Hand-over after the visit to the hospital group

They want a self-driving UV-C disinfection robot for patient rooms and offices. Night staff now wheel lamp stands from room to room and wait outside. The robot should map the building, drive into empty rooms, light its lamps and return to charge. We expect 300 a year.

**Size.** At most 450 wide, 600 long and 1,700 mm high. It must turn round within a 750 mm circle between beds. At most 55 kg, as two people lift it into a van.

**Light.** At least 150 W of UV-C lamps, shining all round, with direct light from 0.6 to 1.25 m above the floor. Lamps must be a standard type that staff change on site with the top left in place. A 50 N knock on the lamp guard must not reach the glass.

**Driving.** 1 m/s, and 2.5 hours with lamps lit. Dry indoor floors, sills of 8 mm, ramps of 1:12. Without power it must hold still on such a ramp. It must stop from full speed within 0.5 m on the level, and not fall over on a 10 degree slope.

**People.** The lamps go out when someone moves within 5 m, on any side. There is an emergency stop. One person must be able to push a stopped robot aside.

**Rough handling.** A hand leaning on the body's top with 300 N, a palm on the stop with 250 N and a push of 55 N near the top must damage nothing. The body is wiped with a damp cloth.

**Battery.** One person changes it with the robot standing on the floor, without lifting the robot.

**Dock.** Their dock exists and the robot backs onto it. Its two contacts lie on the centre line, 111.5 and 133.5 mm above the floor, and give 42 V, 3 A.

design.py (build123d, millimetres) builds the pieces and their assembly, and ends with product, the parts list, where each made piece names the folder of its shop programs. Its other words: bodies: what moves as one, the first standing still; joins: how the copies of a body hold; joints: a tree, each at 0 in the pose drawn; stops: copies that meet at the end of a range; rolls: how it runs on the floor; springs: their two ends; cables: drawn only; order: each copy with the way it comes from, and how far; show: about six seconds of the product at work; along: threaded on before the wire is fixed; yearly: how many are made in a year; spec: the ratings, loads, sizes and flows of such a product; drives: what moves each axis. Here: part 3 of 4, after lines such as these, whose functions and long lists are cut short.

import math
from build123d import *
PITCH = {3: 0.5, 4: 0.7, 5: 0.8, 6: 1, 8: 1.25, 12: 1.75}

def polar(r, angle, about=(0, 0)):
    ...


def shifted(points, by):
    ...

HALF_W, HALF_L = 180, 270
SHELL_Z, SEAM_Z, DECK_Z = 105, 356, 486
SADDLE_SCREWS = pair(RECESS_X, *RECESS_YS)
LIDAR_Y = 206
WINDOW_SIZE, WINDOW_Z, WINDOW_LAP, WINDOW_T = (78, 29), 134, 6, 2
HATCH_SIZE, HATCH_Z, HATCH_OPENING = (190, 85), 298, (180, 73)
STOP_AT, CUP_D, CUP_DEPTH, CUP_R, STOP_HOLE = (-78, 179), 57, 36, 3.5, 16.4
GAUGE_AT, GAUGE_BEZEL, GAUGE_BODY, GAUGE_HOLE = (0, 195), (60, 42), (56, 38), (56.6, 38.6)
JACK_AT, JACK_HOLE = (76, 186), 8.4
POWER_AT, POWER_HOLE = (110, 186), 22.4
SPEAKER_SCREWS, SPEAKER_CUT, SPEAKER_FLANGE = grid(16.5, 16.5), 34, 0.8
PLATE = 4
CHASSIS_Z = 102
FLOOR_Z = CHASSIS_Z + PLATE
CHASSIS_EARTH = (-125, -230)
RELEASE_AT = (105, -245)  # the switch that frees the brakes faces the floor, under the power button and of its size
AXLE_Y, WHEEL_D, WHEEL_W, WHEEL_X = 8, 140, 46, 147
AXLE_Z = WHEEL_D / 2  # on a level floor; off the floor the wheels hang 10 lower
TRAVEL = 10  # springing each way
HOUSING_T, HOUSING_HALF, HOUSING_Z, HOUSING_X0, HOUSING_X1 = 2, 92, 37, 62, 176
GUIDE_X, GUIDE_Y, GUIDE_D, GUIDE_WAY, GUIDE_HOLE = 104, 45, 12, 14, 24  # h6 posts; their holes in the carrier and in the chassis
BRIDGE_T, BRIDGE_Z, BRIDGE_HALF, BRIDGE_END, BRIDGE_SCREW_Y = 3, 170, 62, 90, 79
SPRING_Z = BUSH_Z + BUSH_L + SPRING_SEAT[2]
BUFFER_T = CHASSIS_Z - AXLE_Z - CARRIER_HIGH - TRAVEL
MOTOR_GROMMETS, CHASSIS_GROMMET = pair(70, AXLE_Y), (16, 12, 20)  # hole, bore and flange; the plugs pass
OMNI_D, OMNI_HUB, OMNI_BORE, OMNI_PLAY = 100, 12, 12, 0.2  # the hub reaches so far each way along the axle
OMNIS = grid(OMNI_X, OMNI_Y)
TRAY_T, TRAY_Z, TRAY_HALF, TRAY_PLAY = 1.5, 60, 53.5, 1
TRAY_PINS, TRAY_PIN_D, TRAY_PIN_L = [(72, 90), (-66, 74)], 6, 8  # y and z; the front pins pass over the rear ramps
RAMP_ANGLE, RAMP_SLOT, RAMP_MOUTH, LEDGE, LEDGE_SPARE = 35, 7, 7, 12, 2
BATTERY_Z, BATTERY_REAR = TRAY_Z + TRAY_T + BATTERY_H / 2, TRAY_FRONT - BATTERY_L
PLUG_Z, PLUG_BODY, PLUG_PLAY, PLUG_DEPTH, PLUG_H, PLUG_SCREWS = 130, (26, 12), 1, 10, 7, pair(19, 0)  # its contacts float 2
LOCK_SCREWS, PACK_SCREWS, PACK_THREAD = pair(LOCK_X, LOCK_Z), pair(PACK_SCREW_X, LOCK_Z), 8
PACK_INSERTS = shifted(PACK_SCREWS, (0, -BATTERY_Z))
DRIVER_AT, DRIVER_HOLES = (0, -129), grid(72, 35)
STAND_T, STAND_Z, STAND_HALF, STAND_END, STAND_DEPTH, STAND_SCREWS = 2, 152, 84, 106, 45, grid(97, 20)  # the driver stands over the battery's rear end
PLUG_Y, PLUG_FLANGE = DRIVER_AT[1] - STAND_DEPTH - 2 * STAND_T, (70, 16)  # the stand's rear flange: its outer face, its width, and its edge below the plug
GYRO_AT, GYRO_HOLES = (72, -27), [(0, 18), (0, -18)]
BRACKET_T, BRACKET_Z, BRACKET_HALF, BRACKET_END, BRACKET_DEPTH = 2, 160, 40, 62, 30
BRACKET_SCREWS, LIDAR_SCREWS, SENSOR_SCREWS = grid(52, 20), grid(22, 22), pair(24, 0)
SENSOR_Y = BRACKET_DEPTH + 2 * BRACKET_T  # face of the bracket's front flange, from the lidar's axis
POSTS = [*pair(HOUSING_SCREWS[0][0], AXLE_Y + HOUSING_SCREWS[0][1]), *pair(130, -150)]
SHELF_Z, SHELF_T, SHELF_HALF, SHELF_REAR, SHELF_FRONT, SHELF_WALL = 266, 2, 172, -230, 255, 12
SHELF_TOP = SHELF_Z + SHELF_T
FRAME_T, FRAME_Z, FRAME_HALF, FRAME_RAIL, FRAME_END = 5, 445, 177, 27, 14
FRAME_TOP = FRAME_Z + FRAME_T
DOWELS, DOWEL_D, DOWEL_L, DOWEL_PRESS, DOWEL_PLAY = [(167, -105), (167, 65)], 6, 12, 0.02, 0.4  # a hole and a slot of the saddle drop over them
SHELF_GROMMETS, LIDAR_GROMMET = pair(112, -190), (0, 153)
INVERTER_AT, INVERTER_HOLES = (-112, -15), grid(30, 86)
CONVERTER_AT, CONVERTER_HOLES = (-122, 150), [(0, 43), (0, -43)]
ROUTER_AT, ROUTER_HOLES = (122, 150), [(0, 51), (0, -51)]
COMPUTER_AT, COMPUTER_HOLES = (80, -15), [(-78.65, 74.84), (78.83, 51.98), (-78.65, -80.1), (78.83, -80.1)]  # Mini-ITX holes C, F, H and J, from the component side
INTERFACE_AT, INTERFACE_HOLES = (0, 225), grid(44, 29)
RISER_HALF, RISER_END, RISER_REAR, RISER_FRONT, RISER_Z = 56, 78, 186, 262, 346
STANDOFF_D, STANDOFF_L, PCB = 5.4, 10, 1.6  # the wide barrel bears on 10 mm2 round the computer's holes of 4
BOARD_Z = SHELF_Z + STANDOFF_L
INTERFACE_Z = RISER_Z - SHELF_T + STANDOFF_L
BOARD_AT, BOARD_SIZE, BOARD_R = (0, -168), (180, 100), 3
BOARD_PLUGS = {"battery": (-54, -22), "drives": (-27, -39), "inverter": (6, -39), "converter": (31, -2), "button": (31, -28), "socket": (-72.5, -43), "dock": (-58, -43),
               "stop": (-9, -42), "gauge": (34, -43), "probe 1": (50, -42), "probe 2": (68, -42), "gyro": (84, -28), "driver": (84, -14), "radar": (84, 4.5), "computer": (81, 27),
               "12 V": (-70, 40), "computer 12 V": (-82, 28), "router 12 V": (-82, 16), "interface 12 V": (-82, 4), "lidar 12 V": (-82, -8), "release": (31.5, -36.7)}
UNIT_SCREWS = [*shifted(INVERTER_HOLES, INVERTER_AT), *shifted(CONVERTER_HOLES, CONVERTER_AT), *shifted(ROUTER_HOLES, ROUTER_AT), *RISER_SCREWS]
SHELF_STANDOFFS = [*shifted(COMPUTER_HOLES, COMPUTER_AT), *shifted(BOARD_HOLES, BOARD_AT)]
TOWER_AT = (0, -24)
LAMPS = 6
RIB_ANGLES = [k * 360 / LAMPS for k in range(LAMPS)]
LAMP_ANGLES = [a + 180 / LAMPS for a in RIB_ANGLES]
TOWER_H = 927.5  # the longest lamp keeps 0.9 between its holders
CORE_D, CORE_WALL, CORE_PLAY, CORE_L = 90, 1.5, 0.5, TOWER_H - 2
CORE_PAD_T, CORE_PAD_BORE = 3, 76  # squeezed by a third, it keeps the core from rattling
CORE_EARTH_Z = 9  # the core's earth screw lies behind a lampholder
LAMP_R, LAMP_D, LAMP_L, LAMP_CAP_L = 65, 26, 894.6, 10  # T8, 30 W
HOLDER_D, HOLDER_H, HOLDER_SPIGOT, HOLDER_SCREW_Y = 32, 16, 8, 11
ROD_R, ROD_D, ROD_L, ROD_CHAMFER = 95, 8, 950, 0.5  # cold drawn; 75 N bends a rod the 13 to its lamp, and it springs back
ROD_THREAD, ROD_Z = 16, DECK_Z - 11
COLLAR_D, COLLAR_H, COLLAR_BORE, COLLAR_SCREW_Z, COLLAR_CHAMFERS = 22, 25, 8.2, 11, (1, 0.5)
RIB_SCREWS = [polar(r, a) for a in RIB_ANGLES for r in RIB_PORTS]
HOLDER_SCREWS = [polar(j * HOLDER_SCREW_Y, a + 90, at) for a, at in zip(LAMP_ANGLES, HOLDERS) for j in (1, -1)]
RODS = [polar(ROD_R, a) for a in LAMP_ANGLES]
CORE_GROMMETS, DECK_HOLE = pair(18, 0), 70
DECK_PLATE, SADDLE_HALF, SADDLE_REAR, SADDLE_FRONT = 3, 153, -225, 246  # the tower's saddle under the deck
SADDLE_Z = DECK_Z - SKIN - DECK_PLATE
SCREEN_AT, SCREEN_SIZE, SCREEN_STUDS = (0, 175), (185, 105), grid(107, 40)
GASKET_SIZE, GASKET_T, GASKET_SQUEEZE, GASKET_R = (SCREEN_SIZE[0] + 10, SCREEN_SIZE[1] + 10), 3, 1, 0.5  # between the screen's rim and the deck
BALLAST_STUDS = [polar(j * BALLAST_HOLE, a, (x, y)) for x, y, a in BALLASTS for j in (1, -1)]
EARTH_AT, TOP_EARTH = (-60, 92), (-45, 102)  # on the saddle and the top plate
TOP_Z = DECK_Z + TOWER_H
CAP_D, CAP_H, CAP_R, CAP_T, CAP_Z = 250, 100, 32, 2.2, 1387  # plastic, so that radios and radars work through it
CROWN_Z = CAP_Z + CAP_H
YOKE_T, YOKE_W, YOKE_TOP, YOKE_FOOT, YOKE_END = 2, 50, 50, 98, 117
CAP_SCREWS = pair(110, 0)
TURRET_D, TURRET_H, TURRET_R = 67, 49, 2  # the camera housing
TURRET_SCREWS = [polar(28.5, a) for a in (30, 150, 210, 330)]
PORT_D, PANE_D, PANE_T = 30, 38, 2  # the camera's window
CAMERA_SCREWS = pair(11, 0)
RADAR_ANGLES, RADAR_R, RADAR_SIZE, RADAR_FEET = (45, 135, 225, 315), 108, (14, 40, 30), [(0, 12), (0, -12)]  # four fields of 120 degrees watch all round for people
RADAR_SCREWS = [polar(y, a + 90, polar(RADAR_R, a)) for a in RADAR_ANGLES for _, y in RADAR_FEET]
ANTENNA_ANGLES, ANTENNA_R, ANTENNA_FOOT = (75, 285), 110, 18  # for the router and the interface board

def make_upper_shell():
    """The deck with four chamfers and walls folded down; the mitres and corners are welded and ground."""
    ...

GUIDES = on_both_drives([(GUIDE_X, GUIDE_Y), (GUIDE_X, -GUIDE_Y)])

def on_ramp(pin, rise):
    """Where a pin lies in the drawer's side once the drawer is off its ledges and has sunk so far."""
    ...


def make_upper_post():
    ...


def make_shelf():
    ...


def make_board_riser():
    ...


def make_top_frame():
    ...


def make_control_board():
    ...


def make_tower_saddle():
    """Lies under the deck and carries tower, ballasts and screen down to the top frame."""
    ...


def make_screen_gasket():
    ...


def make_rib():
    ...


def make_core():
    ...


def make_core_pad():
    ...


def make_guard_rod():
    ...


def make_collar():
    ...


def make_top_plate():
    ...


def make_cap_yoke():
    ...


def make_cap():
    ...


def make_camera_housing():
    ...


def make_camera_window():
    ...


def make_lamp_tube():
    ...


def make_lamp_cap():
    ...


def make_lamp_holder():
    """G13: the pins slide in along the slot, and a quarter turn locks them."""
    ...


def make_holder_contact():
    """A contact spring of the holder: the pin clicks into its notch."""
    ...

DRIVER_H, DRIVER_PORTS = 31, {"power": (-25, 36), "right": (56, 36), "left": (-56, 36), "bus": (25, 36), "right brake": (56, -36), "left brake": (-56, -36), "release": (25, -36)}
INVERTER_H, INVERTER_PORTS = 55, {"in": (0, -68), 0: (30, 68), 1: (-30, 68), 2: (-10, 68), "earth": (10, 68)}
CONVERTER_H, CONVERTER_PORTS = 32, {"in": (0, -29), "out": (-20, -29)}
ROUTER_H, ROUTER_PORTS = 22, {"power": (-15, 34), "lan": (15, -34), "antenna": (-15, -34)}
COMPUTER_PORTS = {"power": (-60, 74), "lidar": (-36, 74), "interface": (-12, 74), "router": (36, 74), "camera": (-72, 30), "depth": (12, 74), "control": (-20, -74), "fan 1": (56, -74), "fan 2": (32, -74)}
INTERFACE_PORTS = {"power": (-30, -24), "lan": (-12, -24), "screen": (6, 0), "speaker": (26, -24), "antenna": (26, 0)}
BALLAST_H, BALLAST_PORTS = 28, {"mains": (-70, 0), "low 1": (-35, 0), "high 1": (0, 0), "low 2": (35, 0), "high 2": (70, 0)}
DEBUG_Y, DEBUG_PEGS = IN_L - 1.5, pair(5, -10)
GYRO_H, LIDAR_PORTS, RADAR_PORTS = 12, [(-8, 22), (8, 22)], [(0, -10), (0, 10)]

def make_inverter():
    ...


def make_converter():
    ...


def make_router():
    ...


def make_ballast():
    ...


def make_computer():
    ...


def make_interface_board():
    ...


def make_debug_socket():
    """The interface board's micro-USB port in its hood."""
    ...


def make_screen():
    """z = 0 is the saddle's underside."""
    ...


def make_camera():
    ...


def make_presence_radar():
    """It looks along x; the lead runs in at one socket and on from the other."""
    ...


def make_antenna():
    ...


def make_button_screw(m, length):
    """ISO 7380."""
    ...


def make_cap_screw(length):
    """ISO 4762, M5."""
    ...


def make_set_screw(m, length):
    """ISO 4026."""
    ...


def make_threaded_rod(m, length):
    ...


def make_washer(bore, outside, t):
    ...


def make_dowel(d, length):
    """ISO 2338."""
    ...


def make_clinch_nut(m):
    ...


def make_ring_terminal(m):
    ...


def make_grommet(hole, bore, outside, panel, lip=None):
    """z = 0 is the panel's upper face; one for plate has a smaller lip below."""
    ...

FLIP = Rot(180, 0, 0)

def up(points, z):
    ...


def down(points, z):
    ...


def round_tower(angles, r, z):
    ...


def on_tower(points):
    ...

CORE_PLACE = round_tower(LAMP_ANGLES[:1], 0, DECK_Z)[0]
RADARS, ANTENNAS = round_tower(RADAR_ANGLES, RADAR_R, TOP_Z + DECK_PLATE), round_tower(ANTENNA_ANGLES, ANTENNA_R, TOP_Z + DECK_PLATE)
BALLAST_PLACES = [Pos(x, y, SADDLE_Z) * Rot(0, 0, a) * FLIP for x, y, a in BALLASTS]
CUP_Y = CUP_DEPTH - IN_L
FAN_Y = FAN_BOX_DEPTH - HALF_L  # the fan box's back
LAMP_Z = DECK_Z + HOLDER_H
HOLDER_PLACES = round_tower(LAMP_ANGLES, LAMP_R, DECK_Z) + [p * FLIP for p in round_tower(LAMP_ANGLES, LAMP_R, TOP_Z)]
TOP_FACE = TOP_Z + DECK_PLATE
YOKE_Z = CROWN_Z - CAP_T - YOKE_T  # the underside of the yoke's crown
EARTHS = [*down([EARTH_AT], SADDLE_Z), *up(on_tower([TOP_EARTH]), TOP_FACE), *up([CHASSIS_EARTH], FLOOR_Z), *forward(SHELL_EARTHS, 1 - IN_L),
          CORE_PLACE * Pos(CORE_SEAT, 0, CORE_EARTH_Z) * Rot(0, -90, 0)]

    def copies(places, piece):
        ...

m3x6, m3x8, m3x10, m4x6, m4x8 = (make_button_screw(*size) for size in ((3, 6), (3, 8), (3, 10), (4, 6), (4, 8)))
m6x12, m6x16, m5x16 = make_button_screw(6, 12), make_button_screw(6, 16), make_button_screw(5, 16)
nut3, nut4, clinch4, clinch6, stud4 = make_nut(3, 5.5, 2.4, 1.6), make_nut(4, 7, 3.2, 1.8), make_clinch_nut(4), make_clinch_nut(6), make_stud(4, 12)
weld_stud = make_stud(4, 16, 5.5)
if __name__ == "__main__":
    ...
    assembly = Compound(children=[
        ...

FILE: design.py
        *copies(up(POSTS, SHELF_TOP), make_upper_post()),  # Upper post
        *copies(up(POSTS, SHELF_TOP + 11.5), make_threaded_rod(6, 25)),  # Post stud
        *copies(down(POSTS[:2], CHASSIS_Z - HOUSING_T) + down(POSTS[2:], CHASSIS_Z) + up(POSTS, FRAME_TOP), m6x16),  # Post screw
        Pos(0, 0, FRAME_Z) * make_top_frame(),  # Top frame-1
        *copies(up(DOWELS, FRAME_Z), make_dowel(DOWEL_D, DOWEL_L)),  # Dowel
        Pos(0, 0, SHELF_Z) * make_shelf(),  # Shelf-1
        *copies(down(UNIT_SCREWS, SHELF_Z), clinch4),  # Shelf nut
        *copies(up(UNIT_SCREWS, SHELF_TOP + 2), m4x8),  # Unit screw
        *copies(up(SHELF_GROMMETS, SHELF_TOP), make_grommet(30, 24, 37, SHELF_T)),  # Shelf grommet
        *copies(up([LIDAR_GROMMET], SHELF_TOP), make_grommet(20, 15, 25, SHELF_T)),  # Lidar grommet
        Pos(0, 0, SHELF_TOP) * make_board_riser(),  # Board riser-1
        *copies(up(SHELF_STANDOFFS, SHELF_Z) + up(shifted(INTERFACE_HOLES, INTERFACE_AT), RISER_Z - SHELF_T), make_washer(3, STANDOFF_D, STANDOFF_L)),  # Standoff
        *copies(up(SHELF_STANDOFFS, BOARD_Z + PCB) + up(shifted(INTERFACE_HOLES, INTERFACE_AT), INTERFACE_Z + PCB), m3x6),  # Board screw
        Pos(*BOARD_AT, BOARD_Z) * make_control_board(),  # Control board-1
        Pos(*COMPUTER_AT, BOARD_Z) * make_computer(),  # Computer-1
        Pos(*INTERFACE_AT, INTERFACE_Z) * make_interface_board(),  # Interface board-1
        Pos(0, DEBUG_Y, INTERFACE_Z + PCB) * make_debug_socket(),  # Debug socket-1
        Pos(*INVERTER_AT, SHELF_TOP) * make_inverter(),  # Inverter-1
        Pos(*CONVERTER_AT, SHELF_TOP) * make_converter(),  # Converter-1
        Pos(*ROUTER_AT, SHELF_TOP) * make_router(),  # Router-1

        Pos(0, 0, DECK_Z) * make_upper_shell(),  # Upper shell-1
        Pos(0, 0, FRAME_TOP) * make_tower_saddle(),  # Tower saddle-1
        *copies(up(SADDLE_SCREWS, FRAME_TOP + DECK_PLATE), make_cap_screw(8)),  # Saddle screw
        *copies(down([*BALLAST_STUDS, EARTH_AT], SADDLE_Z + DECK_PLATE), stud4),  # Saddle stud
        *copies(BALLAST_PLACES, make_ballast()),  # Ballast
        *copies(up(on_tower([TOP_EARTH]), TOP_Z), stud4),  # Earth stud
        *copies(EARTHS, make_ring_terminal(4)),  # Earth terminal
        *copies([place * Pos(0, 0, 0.8) for place in EARTHS], nut4),  # Earth nut
        *copies(down(BALLAST_STUDS, SADDLE_Z - 2), nut4),  # Saddle nut
        *copies(down(shifted(SCREEN_STUDS, SCREEN_AT), SADDLE_Z + DECK_PLATE), weld_stud),  # Screen stud
        Pos(*SCREEN_AT, SADDLE_Z + DECK_PLATE - GASKET_T) * make_screen_gasket(),  # Screen gasket-1
        Pos(*SCREEN_AT, SADDLE_Z) * make_screen(),  # Screen-1
        *copies(down(shifted(SCREEN_STUDS, SCREEN_AT), SADDLE_Z - 1.5), nut4),  # Screen nut
        *copies(up(on_tower(CORE_GROMMETS), SADDLE_Z + DECK_PLATE) + up(on_tower(CORE_GROMMETS), TOP_FACE), make_grommet(20, 15, 25, DECK_PLATE)),  # Core grommet
        CORE_PLACE * make_core(),  # Core-1
        CORE_PLACE * Pos(CORE_D / 2, 0, CORE_EARTH_Z) * Rot(0, 90, 0) * make_button_screw(4, 10),  # Earth screw-1
        Pos(*TOWER_AT, TOP_Z - CORE_PAD_T) * make_core_pad(),  # Core pad-1
        *copies(round_tower(RIB_ANGLES, 0, DECK_Z), make_rib()),  # Rib
        *copies(down(on_tower(RIB_SCREWS), SADDLE_Z) + up(on_tower(RIB_SCREWS), TOP_FACE), m5x16),  # Rib screw
        *copies(HOLDER_PLACES, make_lamp_holder()),  # Lamp holder
        *copies([p * Rot(0, 0, a) for p in HOLDER_PLACES for a in (0, 180)], make_holder_contact()),  # Holder contact
        *copies(down(on_tower(HOLDER_SCREWS), SADDLE_Z) + up(on_tower(HOLDER_SCREWS), TOP_FACE), m3x10),  # Holder screw
        *copies(round_tower(LAMP_ANGLES, LAMP_R, LAMP_Z), make_lamp_tube()),  # UV lamp
        *copies(round_tower(LAMP_ANGLES, LAMP_R, LAMP_Z) + [p * FLIP for p in round_tower(LAMP_ANGLES, LAMP_R, LAMP_Z + LAMP_L)], make_lamp_cap()),  # Tube base
        *copies(round_tower(LAMP_ANGLES, ROD_R, DECK_Z), make_collar()),  # Collar
        *copies(down(on_tower(RODS), SADDLE_Z), make_clinch_nut(ROD_D)),  # Collar nut
        *copies([p * Rot(0, 90, 0) for p in round_tower(LAMP_ANGLES, ROD_R + ROD_D / 2 + 6, DECK_Z + COLLAR_SCREW_Z)], make_set_screw(4, 6)),  # Collar screw
        *copies(up(on_tower(RODS), ROD_Z), make_guard_rod()),  # Guard rod
        *copies(up(on_tower(RODS), TOP_FACE), make_grommet(12, 8, 16, DECK_PLATE)),  # Rod grommet
        Pos(*TOWER_AT, TOP_Z) * make_top_plate(),  # Top plate-1
        *copies(RADARS, make_presence_radar()),  # Presence radar
        *copies(down(on_tower(RADAR_SCREWS), TOP_Z), m3x8),  # Radar screw
        *copies(ANTENNAS, make_antenna()),  # Antenna
        Pos(*TOWER_AT, TOP_FACE) * make_cap_yoke(),  # Cap yoke-1
        *copies(up(on_tower(CAP_SCREWS), TOP_FACE + YOKE_T), clinch4),  # Yoke nut
        *copies(down(on_tower(CAP_SCREWS), TOP_Z), m4x8),  # Cap screw
        Pos(*TOWER_AT, CAP_Z) * make_cap(),  # Cap-1
        Pos(*TOWER_AT, CROWN_Z) * make_camera_housing(),  # Camera housing-1
        *copies(down(on_tower(TURRET_SCREWS), YOKE_Z), m3x10),  # Camera housing screw
        Pos(*TOWER_AT, CROWN_Z + TURRET_H - PANE_T) * make_camera_window(),  # Camera window-1
        Pos(*TOWER_AT, YOKE_Z + YOKE_T) * make_camera(),  # Camera-1
        *copies(down(on_tower(CAMERA_SCREWS), YOKE_Z), m3x6),  # Camera screw
    ])


# ======== Product
UP, DOWN, LEFT, FRONT, BACK = [0, 0, 1], [0, 0, -1], [-1, 0, 0], [0, 1, 0], [0, -1, 0]
WHITE, BLACK = "#f4f4f6 paint", "#2a2a2c paint"
HUB_MOTOR = "hub motor 5.5 inch, brushless direct drive, 36 V 150 W, 4 N m, with Hall sensors, 1024 line encoder and spring-applied holding brake 2.5 N m"
OMNI = "omni wheel 100 x 32, nylon, two rows of six rubber-coated rollers, ball bearings for a 12 mm axle, 40 kg"
UV_LAMP = "germicidal UV-C lamp T8 30 W, G13, 254 nm"
HOLDER = "lampholder G13, twist-lock, 250 V 2 A, end fixing"
STOP = "emergency stop switch for a 16 mm hole, dished 30 mm head, twist release, 2 NC"
SWITCH = "latching push switch for a 22 mm hole, flush, white, 1 NO, 5 A"
RELEASE = "latching push switch for a 22 mm hole, flush, black, 1 NO and 1 NC, break before make, 48 V 2 A"
PROBE = "ultrasonic range probe 40 kHz, M18 x 1, 5 V"
JACK = "DC barrel socket, panel 5.5 x 2.5, M8 x 1, 48 V 5 A, with a break contact on the sleeve"
RADAR = "FMCW person radar 60 GHz, 120 degrees, 6 m, for moving machines: range, angle and speed over RS-485, own motion taken off, two contacts closed while nobody is seen, 12 to 48 V 1.5 W"
DRIVER = "two-channel hub servo driver 24 to 48 V, 15 A rated and 30 A peak a channel, RS-485, with dynamic brake contacts for an outside resistor on each motor, an output for each holding brake and a release input"
FAN = "axial fan 60 x 60 x 15, 12 V 1.6 W, 28 m3/h"
WELD_STUD = "weld stud M4 x 16, ISO 13918 PT, steel 4.8, copper plated"
INTERFACE = "quad-core ARM interface board 12 V 5 W, with Wi-Fi, Bluetooth and micro-USB port"


def named(piece, first, last=None):
    """Copies first to last of a piece; with one number, so many from the first on."""
    return [f"{piece}-{k}" for k in (range(first, last + 1) if last else range(1, first + 1))]


def made(name, material, finish, threads=None, **more):
    return {name: {"folder": name.lower().replace(" ", "_"), "material": material, "finish": finish, **({"threads": threads} if threads else {}), **more}}


def unit(name, bought, material, finish, grams, threads=None, **more):
    return {name: {"bought": bought, "material": material, "finish": finish, "grams": grams, **({"threads": threads} if threads else {}), **more}}


def standard(bought, *names, **more):
    return {name: {"bought": bought, **more} for name in names}


def thread(m, z0, z1, at=((0, 0),), male=False, pitch=None):
    return [{"male": male, "d": m, "pitch": pitch or PITCH[m], "from": [x, y, z0], "to": [x, y, z1]} for x, y in at]


def grommet(name, hole, bore, panel, grams, material="rubber"):
    return unit(name, f"{material} grommet for a {hole} mm hole, {hole} x {bore}, {panel} mm panel", material, "black rubber", grams, flexible=True)


PIECES = {
    **made("Chassis plate", "mild steel S235", BLACK), **made("Wheel cradle", "mild steel S235", BLACK), **made("Wheel skirt", "mild steel S235", BLACK),
    **made("Spring bridge", "mild steel S235", "zinc steel"), **made("Guide post", "hardened shaft steel", "ground steel"), **made("Stop ring", "rubber NR", "black rubber"),
    **made("Wheel spring", "spring steel", "zinc steel"), **made("Wheel carrier", "aluminium 6061-T6", "black anodised aluminium"), **made("Axle clamp", "mild steel S235", "zinc steel"),
    **made("Battery tray", "mild steel S235", BLACK), **made("Battery pad", "foam", "black foam"), **made("Tray hanger", "mild steel S235", "zinc steel"), **made("Wheel arm", "mild steel S235", "zinc steel"), **made("Stub axle", "mild steel S235", "zinc steel"), **made("Driver stand", "aluminium 5052-H32", "aluminium"),
    **made("Lidar bracket", "aluminium 5052-H32", "aluminium"), **made("Sensor box", "mild steel S235", BLACK), **made("Wheel arch", "aluminium 5052-H32", "aluminium"),
    **made("Lower shell", "steel DC01", WHITE), **made("Left wall", "steel DC01", WHITE), **made("Slot floor", "steel DC01", WHITE), **made("Slot ceiling", "steel DC01", WHITE),
    **made("Slot wall", "steel DC01", WHITE), **made("Lug", "mild steel S235", WHITE), **made("Button cup", "steel DC01", WHITE), **made("Hatch", "steel DC01", WHITE),
    **made("Fan box", "steel DC01", WHITE), **made("Panel stiffener", "steel DC01", WHITE), **made("Core pad", "foam", "black foam"),
    **made("Side lip", "steel DC01", WHITE), **made("Rear lip", "steel DC01", WHITE), **made("Front lip", "steel DC01", WHITE), **made("Screen gasket", "foam", "black foam"),
    **made("Contact block", "acetal (POM)", "black plastic"), **made("Charging strip", "brass C360", "brass"), **made("Front window", "acrylic", "#24262c plastic"),
    **made("Lower post", "aluminium 6061-T6", "aluminium"), **made("Upper post", "aluminium 6061-T6", "aluminium"), **made("Top frame", "mild steel S235", BLACK),
    **made("Shelf", "aluminium 5052-H32", "aluminium"), **made("Board riser", "aluminium 5052-H32", "aluminium"), **made("Control board", "FR4", "green"),
    **made("Upper shell", "steel DC01", WHITE), **made("Tower saddle", "aluminium 5052-H32", BLACK), **made("Core", "aluminium 6063-T6", "polished aluminium"),
    **made("Rib", "aluminium 6063-T6", WHITE, inside="polished aluminium"), **made("Collar", "aluminium 6061-T6", "aluminium"),
    **made("Guard rod", "stainless steel 304", "polished stainless steel", thread(ROD_D, 0, ROD_THREAD, male=True)), **made("Top plate", "aluminium 5052-H32", WHITE), **made("Cap yoke", "aluminium 5052-H32", "aluminium"),
    **made("Cap", "ABS V0", WHITE), **made("Camera housing", "aluminium 6061-T6", WHITE), **made("Camera window", "acrylic", "clear"),

    **unit("Hub stator", HUB_MOTOR, "steel", "steel", 850), **unit("Hub winding", HUB_MOTOR, "copper", "copper", 380), **unit("Hub encoder", HUB_MOTOR, "FR4", "green plastic", 10),
    **unit("Hub bearing", HUB_MOTOR, "steel", "steel", 39), **unit("Hub rotor", HUB_MOTOR, "aluminium", BLACK, 620), **unit("Hub cover", HUB_MOTOR, "aluminium", BLACK, 110),
    **unit("Tyre", HUB_MOTOR, "rubber", "black rubber", 270), **unit("Hub brake", HUB_MOTOR, "steel", "zinc steel", 260), **unit("Hub brake disc", HUB_MOTOR, "phenolic laminate", "dark grey plastic", 6),
    **unit("Omni wheel", OMNI, "PA6", "black plastic", 220), **unit("Axle washer", "large washer ISO 7093 M6, 6.4 x 18 x 1.6", "steel", "zinc steel", 2.8),
    **unit("Bush", "linear ball bush 12 x 21 x 57, long, 657 N", "bearing steel", "ground steel", 80),
    **unit("Spring seat", "small washer ISO 7092 M12, 13 x 20 x 2", "steel", "zinc steel", 2.8), **unit("Shell washer", "thick washer DIN 7349 M4, 4.3 x 12 x 1.6", "steel", "zinc steel", 1.2),
    **unit("Air filter", "washable mesh dust filter in a frame of flexible magnet, 48 x 82", "ferrite magnet", "black plastic", 8),
    **unit("Battery plug", "blind-mate battery plug, 2 floating contacts, keyed, 60 V 40 A", "pa6", "black plastic", 22, thread(3, 0, 6, PLUG_SCREWS)),
    **unit("Presence radar", RADAR, "ABS", "black plastic", 30, thread(3, 0, 6, RADAR_FEET)),
    **unit("Antenna", "stub antenna for 4G, Wi-Fi and Bluetooth, self-adhesive foot, coaxial lead with SMA plug", "ABS", "black plastic", 12),
    **unit("Standoff", "self-clinching standoff M3 x 10, wide barrel 5.4, through thread", "steel", "zinc steel", 1.2, thread(3, 0, STANDOFF_L)),
    **unit("Collar nut", "self-clinching nut M8 for a 10.5 hole", "steel", "zinc steel", 3.5, thread(ROD_D, -0.9, 5.5)),
    **unit("Battery", "lithium battery pack 37 V 26.8 Ah, 10S8P of 3.35 Ah cells, cased, with protection board, fuse, thermistor, blind-mate socket and two blind M4 inserts", "lithium cells", "#2a2a2c plastic", 4400,
           thread(4, 0, PACK_THREAD, PACK_INSERTS)),

    **standard(f"ISO2338 {TRAY_PIN_D}x{TRAY_PIN_L}", "Tray pin", finish="zinc steel"),
    **unit("Motor driver", DRIVER, "aluminium", "black anodised aluminium", 420),
    **unit("Brake resistor", "wirewound resistor 15 ohm 25 W, aluminium housed", "aluminium", "aluminium", 14),
    **unit("Gyro", "six-axis gyro module 5 V", "aluminium", "black anodised aluminium", 25),
    **unit("Lidar", "lidar scanner 905 nm, 270 degrees, 20 m, 12 V 4 W, Ethernet", "PC", "#15161c plastic", 250, thread(3, 0, 6, LIDAR_SCREWS)),
    **unit("Front sensor", "infrared depth camera 87 x 58 degrees, USB, 5 V 2 W", "aluminium", "black anodised aluminium", 60, thread(3, 0, 6, SENSOR_SCREWS)),
    **unit("Stop button body", STOP, "pa6", "black plastic", 5, thread(16, -9.5, -0.5, male=True, pitch=1)), **unit("Stop button head", STOP, "pa6", "#c8202c plastic", 6),
    **unit("Stop button contacts", STOP, "pa6", "grey plastic", 5), **unit("Stop button nut", STOP, "pa6", "grey plastic", 1.5, thread(16, 0, 4, pitch=1)),
    **unit("Power switch", SWITCH, "stainless steel 304", "#ededed paint", 29, thread(22, -16, 0, male=True, pitch=1)), **unit("Power button", SWITCH, "stainless steel 304", "#ededed paint", 5),
    **unit("Power switch nut", SWITCH, "brass", "nickel", 5, thread(22, 0, 3, pitch=1)),
    **unit("Release switch", RELEASE, "stainless steel 304", BLACK, 29, thread(22, -16, 0, male=True, pitch=1)), **unit("Release button", RELEASE, "stainless steel 304", BLACK, 5),
    **unit("Release switch nut", RELEASE, "brass", "nickel", 5, thread(22, 0, 3, pitch=1)),
    **unit("Charging socket", JACK, "brass", "nickel", 4, thread(8, -8, 0, male=True, pitch=1)), **standard("ISO4035 M8x1", "Socket nut"),
    **unit("Charge gauge", "battery charge gauge, LCD, snap-in, 12 to 60 V", "ABS", "#30323a plastic", 25),
    **unit("Ultrasonic probe", PROBE, "ABS", "white plastic", 10, thread(18, -16, 0, male=True, pitch=1)), **unit("Probe nut", PROBE, "pa6", "black plastic", 1.5, thread(18, 0, 3, pitch=1)),
    **unit("Computer", "Mini-ITX navigation computer 12 V 25 W, with heat sink, memory and drive", "FR4", "#1d5c3a plastic", 520),
    **unit("Interface board", INTERFACE, "FR4", "#1d5c3a plastic", 55), **unit("Debug socket", INTERFACE, "pa6", "black plastic", 3),
    **unit("Inverter", "sine inverter 36 V to 230 V, 300 W, with overload and short-circuit cut-out", "aluminium", "aluminium", 750), **unit("Converter", "DC converter 36 V to 12 V, 10 A, current limited", "aluminium", "aluminium", 280),
    **unit("Router", "4G router 12 V 3 W", "steel", "dark grey paint", 180), **unit("Ballast", "electronic ballast 230 V for 2 x 30 W T8", "steel", "#dcdcdc paint", 190),
    **unit("Fan frame", FAN, "pbt", "black plastic", 24), **unit("Fan rotor", FAN, "pbt", "dark grey plastic", 17),
    **unit("Fan guard", "finger guard for a 60 mm fan, stamped", "steel", "zinc steel", 12),
    **unit("Speaker", "loudspeaker with a square 40 mm frame, 4 ohm, 3 W", "steel", "black paint", 44),
    **unit("Screen", "7 inch IPS touch screen 1024 x 600, 5 V 3 W", "glass", "#0c1230 plastic", 260),
    **unit("Camera", "camera module 5 megapixel, USB, 5 V", "aluminium", "black anodised aluminium", 45, thread(3, 0, 6, CAMERA_SCREWS)),
    **unit("UV lamp", UV_LAMP, "glass", "#6ee8ff plastic", 125), **unit("Tube base", UV_LAMP, "aluminium", "#1c2260 paint", 4),
    **unit("Lamp holder", HOLDER, "ceramic", "#d8d8e4 plastic", 20, thread(3, 0, 9, [(0, HOLDER_SCREW_Y), (0, -HOLDER_SCREW_Y)])),
    **unit("Holder contact", HOLDER, "phosphor bronze", "brass", 0.25, flexible=True),
    **unit("Weld stud", WELD_STUD, "mild steel S235", "copper plated steel", 1.4, thread(4, 1.5, 16, male=True)),
    **unit("Screen stud", WELD_STUD, "mild steel S235", "copper plated steel", 1.4, thread(4, 1.5, 16, male=True)),
    **unit("Strip terminal", "bare ring terminal M3 for 1.5 mm2", "copper", "tin", 0.6), **unit("Earth terminal", "bare ring terminal M4 for 1.5 mm2", "copper", "tin", 0.7),
    **grommet("Chassis grommet", *CHASSIS_GROMMET[:2], PLATE, 1.3), **grommet("Shelf grommet", 30, 24, SHELF_T, 4), **grommet("Lidar grommet", 20, 15, SHELF_T, 2),
    **grommet("Core grommet", 20, 15, DECK_PLATE, 2.2), **grommet("Rod grommet", 12, 8, DECK_PLATE, 0.8, "silicone"),
    **standard(f"FOOT 20x{BUFFER_T:g}", "Buffer"),
    # Screws in tapped holes and clinch nuts go in with medium threadlocker, as do the posts' studs and the panel parts' metal nuts; the other nuts have nylon inserts.
    # Screws into radars and lidar, and through the cap, go in dry with a nylon patch instead, and plastic nuts take a dab of neutral silicone.
    # The guard rods go in dry and hand tight.
    **standard("ISO7380 M3x6", "Gyro screw", "Lidar screw", "Sensor screw", "Board screw", "Camera screw", "Plug screw", "Resistor screw"), **standard("ISO7380 M3x6", "Hatch screw", finish="zinc steel"),
    **standard("ISO7380 M3x8", "Radar screw"), **standard("ISO7380 M3x10", "Strip screw", "Holder screw", "Camera housing screw"), **standard("ISO7380 M3x12", "Terminal screw"), **standard("DIN137 M3", "Terminal washer"),
    **standard("ISO7380 M4x6", "Stand screw", "Bracket screw", "Box screw", "Arch screw"), **standard("ISO7380 M4x8", "Hanger screw", "Battery screw", "Driver screw", "Unit screw", "Cap screw"),
    **standard("ISO7380 M4x10", "Earth screw"), **standard("ISO7380 M4x12", "Shell screw"), **standard("ISO7380 M4x20", "Fan screw"), **standard("ISO7380 M5x16", "Rib screw"), **standard("ISO7380 M6x10", "Housing screw"),
    **standard("ISO7380 M6x12", "Guide screw", "Bridge screw", "Arm screw", "Axle screw"), **standard("ISO7380 M6x16", "Post screw"), **standard("ISO7380 M5x10", "Tray screw"), **standard("CLINCH M5", "Tray nut"),
    **standard("ISO4762 M5x20", "Clamp screw"), **standard("ISO4762 M5x8", "Saddle screw", finish="blackened steel"),
    **standard("ROD M6x25", "Post stud"), **standard("ISO4026 M4x6", "Collar screw", finish="blackened steel"),
    **standard("CLINCH M6", "Chassis nut", "Arm nut"), **standard("ISO7089 M4", "Block washer"),
    **standard("ISO10511 M4", "Block nut", "Saddle nut", "Earth nut", "Screen nut"), **standard("ISO10511 M3", "Speaker nut"),
    **standard("CLINCH M3", "Hatch nut"), **standard("CLINCH M4", "Shelf nut", "Yoke nut", "Lug nut", "Box nut", "Stand nut"), **standard(f"ISO2338 {DOWEL_D}x{DOWEL_L}", "Dowel"),
    **standard("STUD M4x12", "Saddle stud", "Chassis stud", "Earth stud"), **standard("STUD M3x8", "Speaker stud"),
}

# ---- What moves
SIDES = ((1, "right", 1), (2, "left", -1))
CORNERS = ("front right", "rear right", "front left", "rear left")
BODIES, JOINTS, STOPS, SPRINGS = {"frame": ["Chassis plate-1"]}, [], [], []
JOINS = []


def of_side(n, piece, each):
    return named(piece, each * (n - 1) + 1, each * n)


def motor(n):
    """The fixed and the turning parts of a hub motor."""
    return [f"Hub stator-{n}", f"Hub winding-{n}", f"Hub encoder-{n}", f"Hub brake-{n}", *of_side(n, "Hub bearing", 2)], [f"Hub rotor-{n}", f"Hub cover-{n}", f"Hub brake disc-{n}", f"Tyre-{n}"]


for n, side, i in SIDES:
    bushes = of_side(n, "Bush", 2)
    BODIES[f"{side} carrier"] = [f"Wheel carrier-{n}", f"Axle clamp-{n}", *bushes, *of_side(n, "Spring seat", 2), *of_side(n, "Clamp screw", 4), *motor(n)[0]]
    BODIES[f"{side} wheel"] = motor(n)[1]
    JOINTS += [{"name": f"{side} springing", "type": "slide", "on": "frame", "moves": f"{side} carrier", "at": [i * GUIDE_X, AXLE_Y, AXLE_Z], "axis": UP, "range": [-TRAVEL, TRAVEL]},
               {"name": f"{side} wheel", "type": "hinge", "on": f"{side} carrier", "moves": f"{side} wheel", "at": [i * WHEEL_X, AXLE_Y, AXLE_Z], "axis": LEFT}]
    STOPS += [{"joint": f"{side} springing", "at": TRAVEL, "between": [f"Wheel carrier-{n}", f"Buffer-{n}"]},
              {"joint": f"{side} springing", "at": -TRAVEL, "between": [f"Wheel carrier-{n}", f"Stop ring-{2 * n - 1}"]}]
    SPRINGS += [{"copy": copy, "from": [f"{side} carrier", [x, y, SPRING_Z]], "to": ["frame", [x, y, BRIDGE_Z]]} for copy, (x, y) in zip(of_side(n, "Wheel spring", 2), GUIDES[2 * n - 2:])]
    JOINS += [[bush, f"Wheel carrier-{n}", "glue"] for bush in bushes]  # retaining compound
    JOINS += [[f"Wheel skirt-{n}", f"Wheel cradle-{n}", "weld"], [f"Buffer-{n}", "Chassis plate-1", "glue"]]  # MIG; self-adhesive
for n, (corner, (x, y)) in enumerate(zip(CORNERS, OMNIS), 1):
    BODIES[f"{corner} omni wheel"] = [f"Omni wheel-{n}"]
    JOINTS += [{"name": f"{corner} omni wheel", "type": "hinge", "on": "frame", "moves": f"{corner} omni wheel", "at": [x, y, OMNI_D / 2], "axis": LEFT}]
    JOINS += [[f"Stub axle-{n}", f"Wheel arm-{n}", "weld"]]
BODIES |= {"stop button": ["Stop button head-1"], "power button": ["Power button-1"], "release button": ["Release button-1"]}
JOINTS += [{"name": "stop button", "type": "slide", "on": "frame", "moves": "stop button", "at": [STOP_AT[0], CUP_Y - 4.5, STOP_AT[1]], "axis": FRONT, "range": [0, 4]},
           {"name": "power button", "type": "slide", "on": "frame", "moves": "power button", "at": [POWER_AT[0], -HALF_L - 1, POWER_AT[1]], "axis": FRONT, "range": [0, 3]},
           {"name": "release button", "type": "slide", "on": "frame", "moves": "release button", "at": [*RELEASE_AT, CHASSIS_Z - 1], "axis": UP, "range": [0, 3]}]

# The shell's seams are TIG welded and ground flush, the lugs, lips and stiffener spot welded, the fan box tacked, the studs stud welded.
JOINS += [[a, b, "weld"] for a, b in (("Left wall-1", "Lower shell-1"), ("Slot ceiling-1", "Lower shell-1"), ("Slot ceiling-1", "Left wall-1"), ("Slot wall-1", "Slot ceiling-1"),
                                      ("Slot floor-1", "Lower shell-1"), ("Slot floor-1", "Left wall-1"), ("Slot wall-1", "Slot floor-1"), ("Button cup-1", "Lower shell-1"),
                                      ("Panel stiffener-1", "Lower shell-1"), ("Fan box-1", "Hatch-1"), ("Side lip-2", "Left wall-1"))]
JOINS += [[lip, "Lower shell-1", "weld"] for lip in ("Side lip-1", "Rear lip-1", *named("Front lip", 2))]
JOINS += [[lug, "Left wall-1" if k % 2 else "Lower shell-1", "weld"] for k, lug in enumerate(named("Lug", 4))]
JOINS += [[stud, "Lower shell-1", "weld"] for stud in named("Weld stud", 3)] + [[stud, "Upper shell-1", "weld"] for stud in ("Weld stud-4", *named("Screen stud", 4))]
JOINS += [[copy, sheet, "press"] for sheet, group in (
    ("Chassis plate-1", named("Chassis nut", 10) + named("Arm nut", 8) + ["Chassis stud-1"]), ("Top frame-1", named("Dowel", 2)), ("Fan box-1", named("Box nut", 4) + named("Speaker stud", 4)),
    ("Top plate-1", ["Earth stud-1"]), *[(f"Lug-{n}", [f"Lug nut-{n}"]) for n in range(1, 5)], ("Driver stand-1", named("Stand nut", 4)),
    *[(f"Wheel cradle-{n}", [f"Tray nut-{n}"]) for n in (1, 2)],
    ("Lower shell-1", named("Hatch nut", 4)), ("Shelf-1", named("Shelf nut", 12) + named("Standoff", 10)), ("Board riser-1", named("Standoff", 11, 14)),
    ("Tower saddle-1", named("Saddle stud", 7) + named("Collar nut", 6)), ("Cap yoke-1", named("Yoke nut", 2))) for copy in group]
JOINS += [["Front window-1", "Lower shell-1", "glue"], ["Camera window-1", "Camera housing-1", "glue"], ["Screen gasket-1", "Screen-1", "glue"], ["Core pad-1", "Top plate-1", "glue"],
          ["Charge gauge-1", "Lower shell-1", "snap"]]
JOINS += [[pad, "Battery tray-1", "glue"] for pad in named("Battery pad", 2)] + [[f"Tray pin-{n}", f"Tray hanger-{n}", "weld"] for n in range(1, 5)]
JOINS += [[copy, "Top plate-1", "glue"] for copy in named("Antenna", 2)] + [[copy, "Chassis plate-1", "magnet"] for copy in named("Air filter", 2)]
# The core's foot and the lower lampholders are bedded in neutral silicone, which seals the deck's holes under them.
JOINS += [[copy, "Upper shell-1", "glue"] for copy in ("Core-1", *named("Lamp holder", LAMPS))]
JOINS += [[base, contact, "snap"] for n, base in enumerate(named("Tube base", 2 * LAMPS), 1) for contact in of_side(n, "Holder contact", 2)]


# ---- Order of assembly
def put(copies, way=UP, travel=60, **more):
    return {"put": [copies] if isinstance(copies, str) else copies, "from": way, "travel": travel, **more}


def first(copy):
    return {"put": [copy]}


def group(name, *steps):
    return {"group": name, "steps": list(steps)}


def earthed(n, way, travel=60):
    return put(f"Earth terminal-{n}", way, travel), put(f"Earth nut-{n}", way, travel)


def lamp_holder(n):
    return [f"Lamp holder-{n}", *of_side(n, "Holder contact", 2)]


def outward(angle):
    return [*polar(1, angle), 0]


# The shells and the hatch are welded and coated before anything is screwed into them.
# The guide posts float 0.3 in their screw holes: their screws are tightened last, once the carrier slides freely.
# The lugs' screws are tightened once the tower module has drawn the lower shell into line by its lips.
ORDER = []
for n, side, i in SIDES:
    ORDER += [group(f"{side} carrier", first(f"Wheel carrier-{n}"), put(of_side(n, "Bush", 2)), put([*motor(n)[0], *motor(n)[1]], [i, 0, 0], 80),
                    put(f"Axle clamp-{n}", DOWN, 80), put(of_side(n, "Clamp screw", 4), DOWN, 80)),
              group(f"{side} drive", first(f"Wheel cradle-{n}"), put(f"Tray nut-{n}", BACK), put(f"Wheel skirt-{n}", [i, 0, 0]), put(of_side(n, "Guide post", 2), UP, 80), put(of_side(n, "Guide screw", 2), DOWN),
                    put(of_side(n, "Stop ring", 2), UP, 140), put(f"@{side} carrier", UP, 180))]
ORDER += [group(f"lug {n}", first(f"Lug-{n}"), put(f"Lug nut-{n}")) for n in range(1, 5)]
ORDER += [group(f"hanger {n}", first(f"Tray hanger-{n}"), put(f"Tray pin-{n}", [i, 0, 0], 20)) for n, i in enumerate((1, -1, 1, -1), 1)]
ORDER += [group(f"wheel arm {n}", first(f"Wheel arm-{n}"), *[put(f"{piece}-{n}", [i, 0, 0]) for piece in ("Stub axle", "Omni wheel", "Axle washer", "Axle screw")])
          for n, i in enumerate((1, 1, -1, -1), 1)]
# The battery goes in last, along the floor and up its ramps. It comes out the same way with a pull on the grip, once a level driver has taken its two screws out from the front.
sunk = on_ramp((LEDGE, 0), TRAY_Z - 0.5)
ORDER += [
    group("battery", first("Battery tray-1"), put(named("Battery pad", 2), UP, 100), put("Battery-1", UP, 110), put(named("Battery screw", 2), FRONT, 100)),
    group("stand", first("Driver stand-1"), put(named("Stand nut", 4), DOWN), put("Battery plug-1", BACK), put(named("Plug screw", 2), FRONT, 100), put("Motor driver-1"), put(named("Driver screw", 4))),
    group("top frame", first("Top frame-1"), put(named("Dowel", 2))),
    group("screen", first("Screen-1"), put("Screen gasket-1")),
    group("core", first("Core-1"), put("Earth screw-1", outward(LAMP_ANGLES[0])), *earthed(6, outward(LAMP_ANGLES[0] + 180), 20)),
    group("hatch", first("Fan box-1"), put(named("Box nut", 4) + named("Speaker stud", 4), BACK), put("Hatch-1", BACK), put("Speaker-1", FRONT), put(named("Speaker nut", 4), FRONT),
          put(["Fan frame-1", "Fan rotor-1"], FRONT), put(["Fan frame-2", "Fan rotor-2"], FRONT), put(named("Fan guard", 2), FRONT), put(named("Fan screw", 4), FRONT)),
    group("lidar", first("Lidar bracket-1"), put("Lidar-1"), put(named("Lidar screw", 4), DOWN, 70), put("Front sensor-1", FRONT), put(named("Sensor screw", 2), BACK, 90)),
    group("contacts", first("Contact block-1"), put(named("Charging strip", 2), BACK), put(named("Strip screw", 2), FRONT), put(named("Strip terminal", 2), FRONT),
          put(named("Terminal washer", 2), FRONT), put(named("Terminal screw", 2), FRONT)),
    group("lower shell", first("Lower shell-1"), put(named("Hatch nut", 4), FRONT), put(named("Weld stud", 3), FRONT), put("Button cup-1", FRONT), put("Panel stiffener-1", FRONT),
          put("Left wall-1", LEFT), put("Slot ceiling-1", UP, 120), put("Slot wall-1", DOWN, 200), put("Slot floor-1", DOWN, 160),
          *[put(f"@lug {n}", DOWN) for n in range(1, 5)], put([*named("Side lip", 2), "Rear lip-1", *named("Front lip", 2)]), *earthed(4, FRONT),
          put("Front window-1", DOWN, 100), put("@contacts", FRONT), put(named("Block washer", 2), FRONT), put(named("Block nut", 2), FRONT),
          put(["Stop button body-1", "Stop button head-1"], BACK, 80), put("Stop button nut-1", FRONT), put("Stop button contacts-1", FRONT),
          put(["Power switch-1", "Power button-1"], BACK), put("Power switch nut-1", FRONT), put("Charging socket-1", BACK), put("Socket nut-1", FRONT), put("Charge gauge-1", BACK),
          put(named("Ultrasonic probe", 2), BACK), put(named("Probe nut", 2), FRONT)),
    group("riser", first("Board riser-1"), put(named("Standoff", 11, 14), DOWN, 100), put(["Interface board-1", "Debug socket-1"]), put(named("Board screw", 11, 14))),
    group("shelf", first("Shelf-1"), put(named("Shelf nut", 12), DOWN), put(named("Standoff", 10), DOWN),
          put([*named("Shelf grommet", 2), "Lidar grommet-1"]),
          put(["Control board-1", "Computer-1", "Inverter-1", "Converter-1", "Router-1"], UP, 100), put(named("Board screw", 10), UP, 100), put("@riser", UP, 100), put(named("Unit screw", 12), UP, 120)),
    group("top plate", first("Top plate-1"), put("Earth stud-1", DOWN), *earthed(2, UP), put("Core pad-1", DOWN),
          put([*named("Core grommet", 3, 4), *named("Rod grommet", 6)]), *[put(lamp_holder(n), DOWN) for n in range(7, 13)], put(named("Holder screw", 13, 24)),
          put(named("Presence radar", 4) + named("Antenna", 2)), put(named("Radar screw", 8), DOWN)),
    group("saddle", first("Tower saddle-1"), put(named("Saddle stud", 7)), put(named("Collar nut", 6), DOWN), put(named("Core grommet", 2))),
    group("tower", first("Upper shell-1"), put("Weld stud-4", FRONT), put(named("Screen stud", 4), DOWN, 150), *earthed(5, FRONT), put("@saddle", DOWN, 150), *[put(lamp_holder(n)) for n in range(1, 7)], put(named("Holder screw", 12), DOWN, 150),
          put(named("Rib", 6), UP, 100), put(named("Rib screw", 12), DOWN, 150), put("@core", UP, TOWER_H + 30), put("@top plate"),
          put(named("Rib screw", 13, 24)), put(named("Ballast", 3), DOWN, 150), put("@screen", DOWN, 150), put(named("Saddle nut", 6) + named("Screen nut", 4), DOWN, 150), *earthed(1, DOWN, 150)),
    group("cap", first("Cap yoke-1"), put(named("Yoke nut", 2)), put("Camera-1"), put(named("Camera screw", 2), DOWN, 90), put("Cap-1", UP, 160), put("Camera housing-1"),
          put(named("Camera housing screw", 4), DOWN, 120), put("Camera window-1")),
    first("Chassis plate-1"), put(named("Chassis nut", 6) + named("Arm nut", 8)), put(named("Chassis nut", 7, 10) + ["Chassis stud-1"], DOWN), *earthed(3, UP),
    put(named("Buffer", 2), DOWN), put(["Release switch-1", "Release button-1"], DOWN), put("Release switch nut-1"),
    put(named("Chassis grommet", 3)), put("@right drive", DOWN, 110), put("@left drive", DOWN, 110),
    put(named("Housing screw", 6), DOWN, 120), put(named("Lower post", 4)), put(named("Post screw", 4), DOWN, 120), put(named("Post stud", 4)),
    put(named("Spring seat", 4), UP, 100), put(named("Wheel spring", 4), UP, 100), put(named("Spring bridge", 2), UP, 80), put(named("Bridge screw", 4) + named("Guide screw", 5, 8), UP, 80),
    *[put(f"@wheel arm {n}", DOWN) for n in range(1, 5)], put(named("Arm screw", 8), DOWN, 120),
    put(named("Wheel arch", 2)), put(named("Arch screw", 4), UP, 80), put(named("Air filter", 2), DOWN),
    *[put(f"@hanger {n}", UP, 210) for n in range(1, 5)], put(named("Hanger screw", 8), UP, 190), put("@stand", UP, 190), put(named("Stand screw", 4), UP, 190),
    put([*named("Brake resistor", 2), "Gyro-1"], UP, 190), put(named("Resistor screw", 4) + named("Gyro screw", 2), UP, 190), put("@lidar", UP, 190), put(named("Bracket screw", 4), UP, 190),
    put("@lower shell", UP, 260), put(named("Shell washer", 4), DOWN), put(named("Shell screw", 4), DOWN, 120), put("Sensor box-1", DOWN, 120), put(named("Box screw", 4), DOWN, 120),
    put("@shelf", UP, 120), put(named("Upper post", 4), UP, 120), put("@top frame"), put(named("Post screw", 5, 8)),
    put("@tower", UP, 130), put(named("Saddle screw", 6)),
    *[put([f"UV lamp-{n}", f"Tube base-{n}", f"Tube base-{n + LAMPS}"], outward(a), 80, turn={"at": [*polar(LAMP_R, a, TOWER_AT), LAMP_Z], "axis": UP, "angle": 90}) for n, a in enumerate(LAMP_ANGLES, 1)],
    *[put(f"Collar-{n}", outward(a)) for n, a in enumerate(LAMP_ANGLES, 1)],
    put(named("Guard rod", 6), UP, ROD_L + 20), *[put(f"Collar screw-{n}", outward(a), 30) for n, a in enumerate(LAMP_ANGLES, 1)],
    put("@cap", UP, 80), put(named("Cap screw", 2), DOWN), {"put": ["@battery"], "path": [[0, LEDGE, 0], [0, -sunk.X, -sunk.Y], [0, HALF_L - BATTERY_REAR, 0]]}, put(named("Tray screw", 2), FRONT, 200),
    put("@hatch", BACK), put(named("Hatch screw", 4), BACK),
]


# ---- Cables
def lead(d, colour, *corners, ends_on="frame"):
    """A cable along straight runs, its corners rounded to three and a half diameters. Its last bend and its end move with ends_on."""
    points = [Vector(p) for p in corners]
    ways = [(b - a).normalized() for a, b in zip(points, points[1:])]
    through = [(points[0], ways[0])]
    for p, a, b in zip(points[1:], ways, ways[1:]):
        reach = 3.5 * d * math.tan(math.radians(a.get_angle(b)) / 2)
        through += [(p - a * reach, a), (p + b * reach, b)] if reach > 1 else [(p, a)]
    through.append((points[-1], ways[-1]))
    return {"d": d, "finish": f"{colour} rubber", "through": [[ends_on if k >= len(through) - 3 else "frame", list(p), list(way)] for k, (p, way) in enumerate(through)]}


def port(at, place, z):
    return at[0] + place[0], at[1] + place[1], z + 1


def over(a, b, z, *past):
    """From a, along the height z and past the places given, to b."""
    return a, *[(p[0], p[1], z) for p in (a, *past, b)], b


def plug(name):
    return BOARD_AT[0] + BOARD_PLUGS[name][0], BOARD_AT[1] + BOARD_PLUGS[name][1], BOARD_Z + PCB


def rising(side, dx, dy, z, name, top):
    """From the height z up through the shelf's right (0) or left (1) grommet to a plug of the control board."""
    x, y = SHELF_GROMMETS[side]
    return over((x + dx, y + dy, z), plug(name), top)


def earth_lead(k, z, *past):
    """From the inverter's earth socket, up to the height z and past the places given, into a ring terminal."""
    x, y, foot = inverter("earth")
    barrel = [tuple((EARTHS[k] * Pos(reach, 0, 2.2)).position) for reach in (30, 17)]
    return lead(2.5, "green", (x + 2 * (k - 2.5), y, foot), (x + 2 * (k - 2.5), y, z), *past, *barrel)


driver = lambda name: port(DRIVER_AT, DRIVER_PORTS[name], STAND_Z + DRIVER_H)
inverter = lambda name: port(INVERTER_AT, INVERTER_PORTS[name], SHELF_TOP + INVERTER_H)
converter = lambda name: port(CONVERTER_AT, CONVERTER_PORTS[name], SHELF_TOP + CONVERTER_H)
router = lambda name: port(ROUTER_AT, ROUTER_PORTS[name], SHELF_TOP + ROUTER_H)
computer = lambda name: port(COMPUTER_AT, COMPUTER_PORTS[name], BOARD_Z + PCB)
interface = lambda name: port(INTERFACE_AT, INTERFACE_PORTS[name], INTERFACE_Z + PCB)
ballast = lambda k, name: tuple((BALLAST_PLACES[k] * Pos(*BALLAST_PORTS[name], BALLAST_H + 1)).position)
at_height = lambda p, z: (p[0], p[1], z)
along_y = lambda p, y: (p[0], y, p[2])

# Rails. The battery (37 V, 26.8 Ah, 42 V full) feeds the control board through its blind-mate plug and the 30 A fuse F1. Behind that lie:
#   drives   37 V, relay K1 and MOSFETs in series, 20 A fuse: motor driver (8 A rated, 16 A peak from the battery); one cable to each hub motor carries phases, Hall sensors, encoder
#            and two cores from the driver's brake output to the holding brake (36 V 10 W to open, then 2.5 W), and two leads go to each brake resistor
#   release  37 V, behind the power button's MOSFET, 0.5 A fuse: a lead of four cores to the release switch, and one of two from its make contact to the driver's release input,
#            which feeds the two brake outputs and nothing else
#   lamps    37 V, relay K2 and a MOSFET in series, 10 A fuse: inverter (230 V, 300 W; 6 A in), three twin ballasts (180 W), a two-core lead to each end of each lamp, from the inverter
#            an earth lead each to saddle, top plate, chassis, lower shell, upper shell and core; ribs, rods and camera housing are bonded by their threads, and the cap is plastic
#   12 V     5 A fuse, the MOSFET that the power button works, converter (10 A), and back on the board a fuse for each lead: computer (4 A; with both fans, and by USB the top camera
#            and the depth camera), router (1.1 A), lidar (1.1 A), interface board (1.5 A; with screen and speaker). Router and interface board each have an antenna in the cap
#   radars   37 V, behind the power button's MOSFET, 0.3 A fuse: four radars (6 W), on one lead of eight cores with their supply, two loops and RS-485
#   5 V      0.5 A, made on the control board: microcontroller, gyro, both ultrasonic probes, RS-485 to the driver and the radars, USB link to the computer
# Charging, 42 V 3 A, 5 A fuse: from the socket or the strips. A diode behind each keeps the battery off them.
# Cores: battery and drives 4 mm2, inverter 1.5, converter, charging and earth 1, the computer's 12 V 0.75, the other 12 V leads, mains and lamps 0.5, release 0.25, holding brakes 0.14.
# The stop button's first contact feeds the coils of both relays. Its second is the return of both coils, and of the gate drive of every rail MOSFET, those of the precharge too:
# each alone takes drives and lamps to 0 V. Both contacts and both rails are read back.
# That return runs on through the charging socket's break contact: with a plug in the socket, live or dead, the robot can neither drive nor light. The socket's voltage is read too.
# The radars get the wheels' speeds and the gyro's rate of turn every 50 ms, and take off the speed that a fixed thing has at each angle, so walls and beds don't trip them on the move.
# A person who keeps quite still shows only while the robot stands, so it stands before every strike. Without fresh speeds they open their contacts.
# The contacts lie in two loops at the battery's voltage, fed by a plug in the last radar: loop A carries the lamps' MOSFETs and loop B their relay. A person or a broken lead opens both,
# and either cuts the lamps without the microcontroller, which only reads them through 100k. Each loop is opened and proved before every strike.
# Springs close each motor's holding brake, and the driver opens it from the drives' rail only to move: stop button, power button, a flat battery or a broken lead leave the wheels held.
# When its supply goes, the driver's break contacts also put each motor, through a rectifier, on its resistor. A motor's plug draws down through its grommet, so a wheel is changed from below.
# The release switch opens the brakes for pushing. Its break contact lies in the stop button's return, so a released robot can neither drive nor light; switching off closes the brakes again.
# Each lead ends in a keyed plug that fits no socket of a higher voltage or the other polarity, but those to the panel parts, lampholders, brake resistors, strips and earth studs, which are soldered or crimped.
battery_port = (0, PLUG_Y - PLUG_H, PLUG_Z)
stop_tabs, power_tabs = (STOP_AT[0], CUP_Y + 28, STOP_AT[1]), (POWER_AT[0], 30 - HALF_L, POWER_AT[1])
release_tabs = [(RELEASE_AT[0] + x, RELEASE_AT[1], CHASSIS_Z + 33) for x in (5.5, -5.5)]
jack_tabs, gauge_port = (JACK_AT[0], 13 - HALF_L, JACK_AT[1]), (GAUGE_AT[0], 17 - HALF_L, GAUGE_AT[1])
gyro_port, sensor_port = port(GYRO_AT, (0, 0), FLOOR_Z + GYRO_H), (0, LIDAR_Y + SENSOR_Y - 1, WINDOW_Z)
lidar_ports = [(x, LIDAR_Y - 31, BRACKET_Z + z) for x, z in LIDAR_PORTS]
riser_y = LIDAR_GROMMET[1]
earth_way, core_way, radar_way, *antenna_ways = [polar(5, a, on_tower(CORE_GROMMETS)[0]) for a in (108, 180, 324, 36, 252)]  # round the camera's lead
chassis_way = shifted(SHELF_GROMMETS, (-1, 9.5))[1]
radar_ports = [[tuple((place * Pos(*at, RADAR_SIZE[2] + 1)).position) for at in RADAR_PORTS] for place in RADARS]
CABLES = [
    lead(8, "red", battery_port, along_y(battery_port, -226), *rising(1, 5, 4, PLUG_Z, "battery", 352)),
    lead(7, "red", driver("power"), at_height(driver("power"), 220), (-85, -120, 220), *rising(1, -5, 3, 220, "drives", 362)),
    lead(4, "yellow", stop_tabs, along_y(stop_tabs, -184), *rising(1, 0, -6, 205, "stop", 344)),
    lead(4, "grey", driver("bus"), at_height(driver("bus"), 210), *rising(0, -7, 2, 210, "driver", 318)),
    lead(3, "grey", gyro_port, at_height(gyro_port, 230), (GYRO_AT[0], -130, 230), *rising(0, 0, 7, 230, "gyro", 312)),
    lead(4, "black", power_tabs, *rising(0, -2, -7, power_tabs[2], "button", 356)),
    lead(4, "yellow", release_tabs[0], at_height(release_tabs[0], 150), *rising(0, 6, 7, 150, "release", 323)),
    lead(3, "yellow", release_tabs[1], at_height(release_tabs[1], 147), (85, -198, 147), (85, -198, 215), at_height(driver("release"), 215), driver("release")),
    lead(4, "red", jack_tabs, along_y(jack_tabs, -215), *rising(0, 5, -5, jack_tabs[2], "socket", 350)),
    lead(3, "black", gauge_port, along_y(gauge_port, -205), *rising(0, 0, 0, gauge_port[2], "gauge", 338)),
    lead(6, "red", *over(plug("inverter"), inverter("in"), 372)),
    lead(5, "red", *over(plug("converter"), converter("in"), 380)),
    lead(4, "grey", *over(plug("computer"), computer("control"), 322)),
    lead(4, "grey", sensor_port, (0, riser_y + 4, WINDOW_Z), *over((0, riser_y + 4, SHELF_Z), computer("depth"), 330)),
    lead(5, "blue", lidar_ports[0], (-3, riser_y - 2, lidar_ports[0][2]), *over((-3, riser_y - 2, SHELF_Z), computer("lidar"), 322)),
    lead(3, "black", lidar_ports[1], (4, riser_y - 2, lidar_ports[1][2]), *over((4, riser_y - 2, SHELF_Z), plug("lidar 12 V"), 356, (-45, 100))),

    lead(5, "black", *over(converter("out"), plug("12 V"), 364)),
    lead(4, "black", *over(plug("computer 12 V"), computer("power"), 342, (-40, 20))),
    lead(3, "black", *over(plug("router 12 V"), router("power"), 376, (30, 125))),
    lead(3, "black", *over(plug("interface 12 V"), interface("power"), 386)),
    lead(5, "blue", *over(computer("router"), router("lan"), 325)),
    lead(5, "blue", *over(computer("interface"), interface("lan"), 390)),
    lead(4, "grey", *over(interface("screen"), (SCREEN_AT[0] + 6, SCREEN_AT[1] - 10, SADDLE_Z - 11), 415)),
    lead(2.5, "black", interface("speaker"), at_height(interface("speaker"), 398), (0, -205, 398), (0, -205, 330), (0, -226, 330), (0, -226, HATCH_Z), (0, FAN_Y + SPEAKER_FLANGE + 18, HATCH_Z)),
    earth_lead(0, 420, (-20, 70, 420), (-20, 70, 458)),
    earth_lead(1, 410, (*earth_way, 410), (*earth_way, TOP_FACE + 24), (TOP_EARTH[0] + 30, TOP_EARTH[1] + TOWER_AT[1] - 20, TOP_FACE + 24)),
    earth_lead(2, 384, (*chassis_way, 384), (*chassis_way, 254), (-126, -174, 238), (-126, -174, 125), (CHASSIS_EARTH[0] + 30, CHASSIS_EARTH[1] + 18, 125)),
    earth_lead(3, 392, (-108, -235, 392), (-108, -235, 320)),
    earth_lead(4, 402, (-80, -235, 402)),
    earth_lead(5, 405, (*core_way, 405), (*core_way, 545), at_height(tuple((EARTHS[5] * Pos(0, 0, 2.2)).position), 545)),
    lead(4.5, "yellow", *over(plug("radar"), (*radar_way, SADDLE_Z), 368), *over((*radar_way, TOP_FACE), radar_ports[0][0], TOP_FACE + 50)),
    *[lead(4.5, "yellow", *over(a[1], b[0], TOP_FACE + 50)) for a, b in zip(radar_ports, radar_ports[1:])],
    lead(4, "grey", (*TOWER_AT, YOKE_Z + YOKE_T + 4), (*TOWER_AT, 1462), (*on_tower(CORE_GROMMETS)[0], 1438), *over((*on_tower(CORE_GROMMETS)[0], SADDLE_Z), computer("camera"), 350)),
]
for place, way, radio, z in zip(ANTENNAS, antenna_ways, (interface("antenna"), router("antenna")), (424, 396)):
    foot, bend = (tuple((place * Pos(-reach, 0, 9)).position) for reach in (ANTENNA_FOOT / 2, 28))
    CABLES.append(lead(2.8, "black", foot, bend, at_height(way, TOP_FACE + 22), *over((*way, SADDLE_Z), radio, z)))
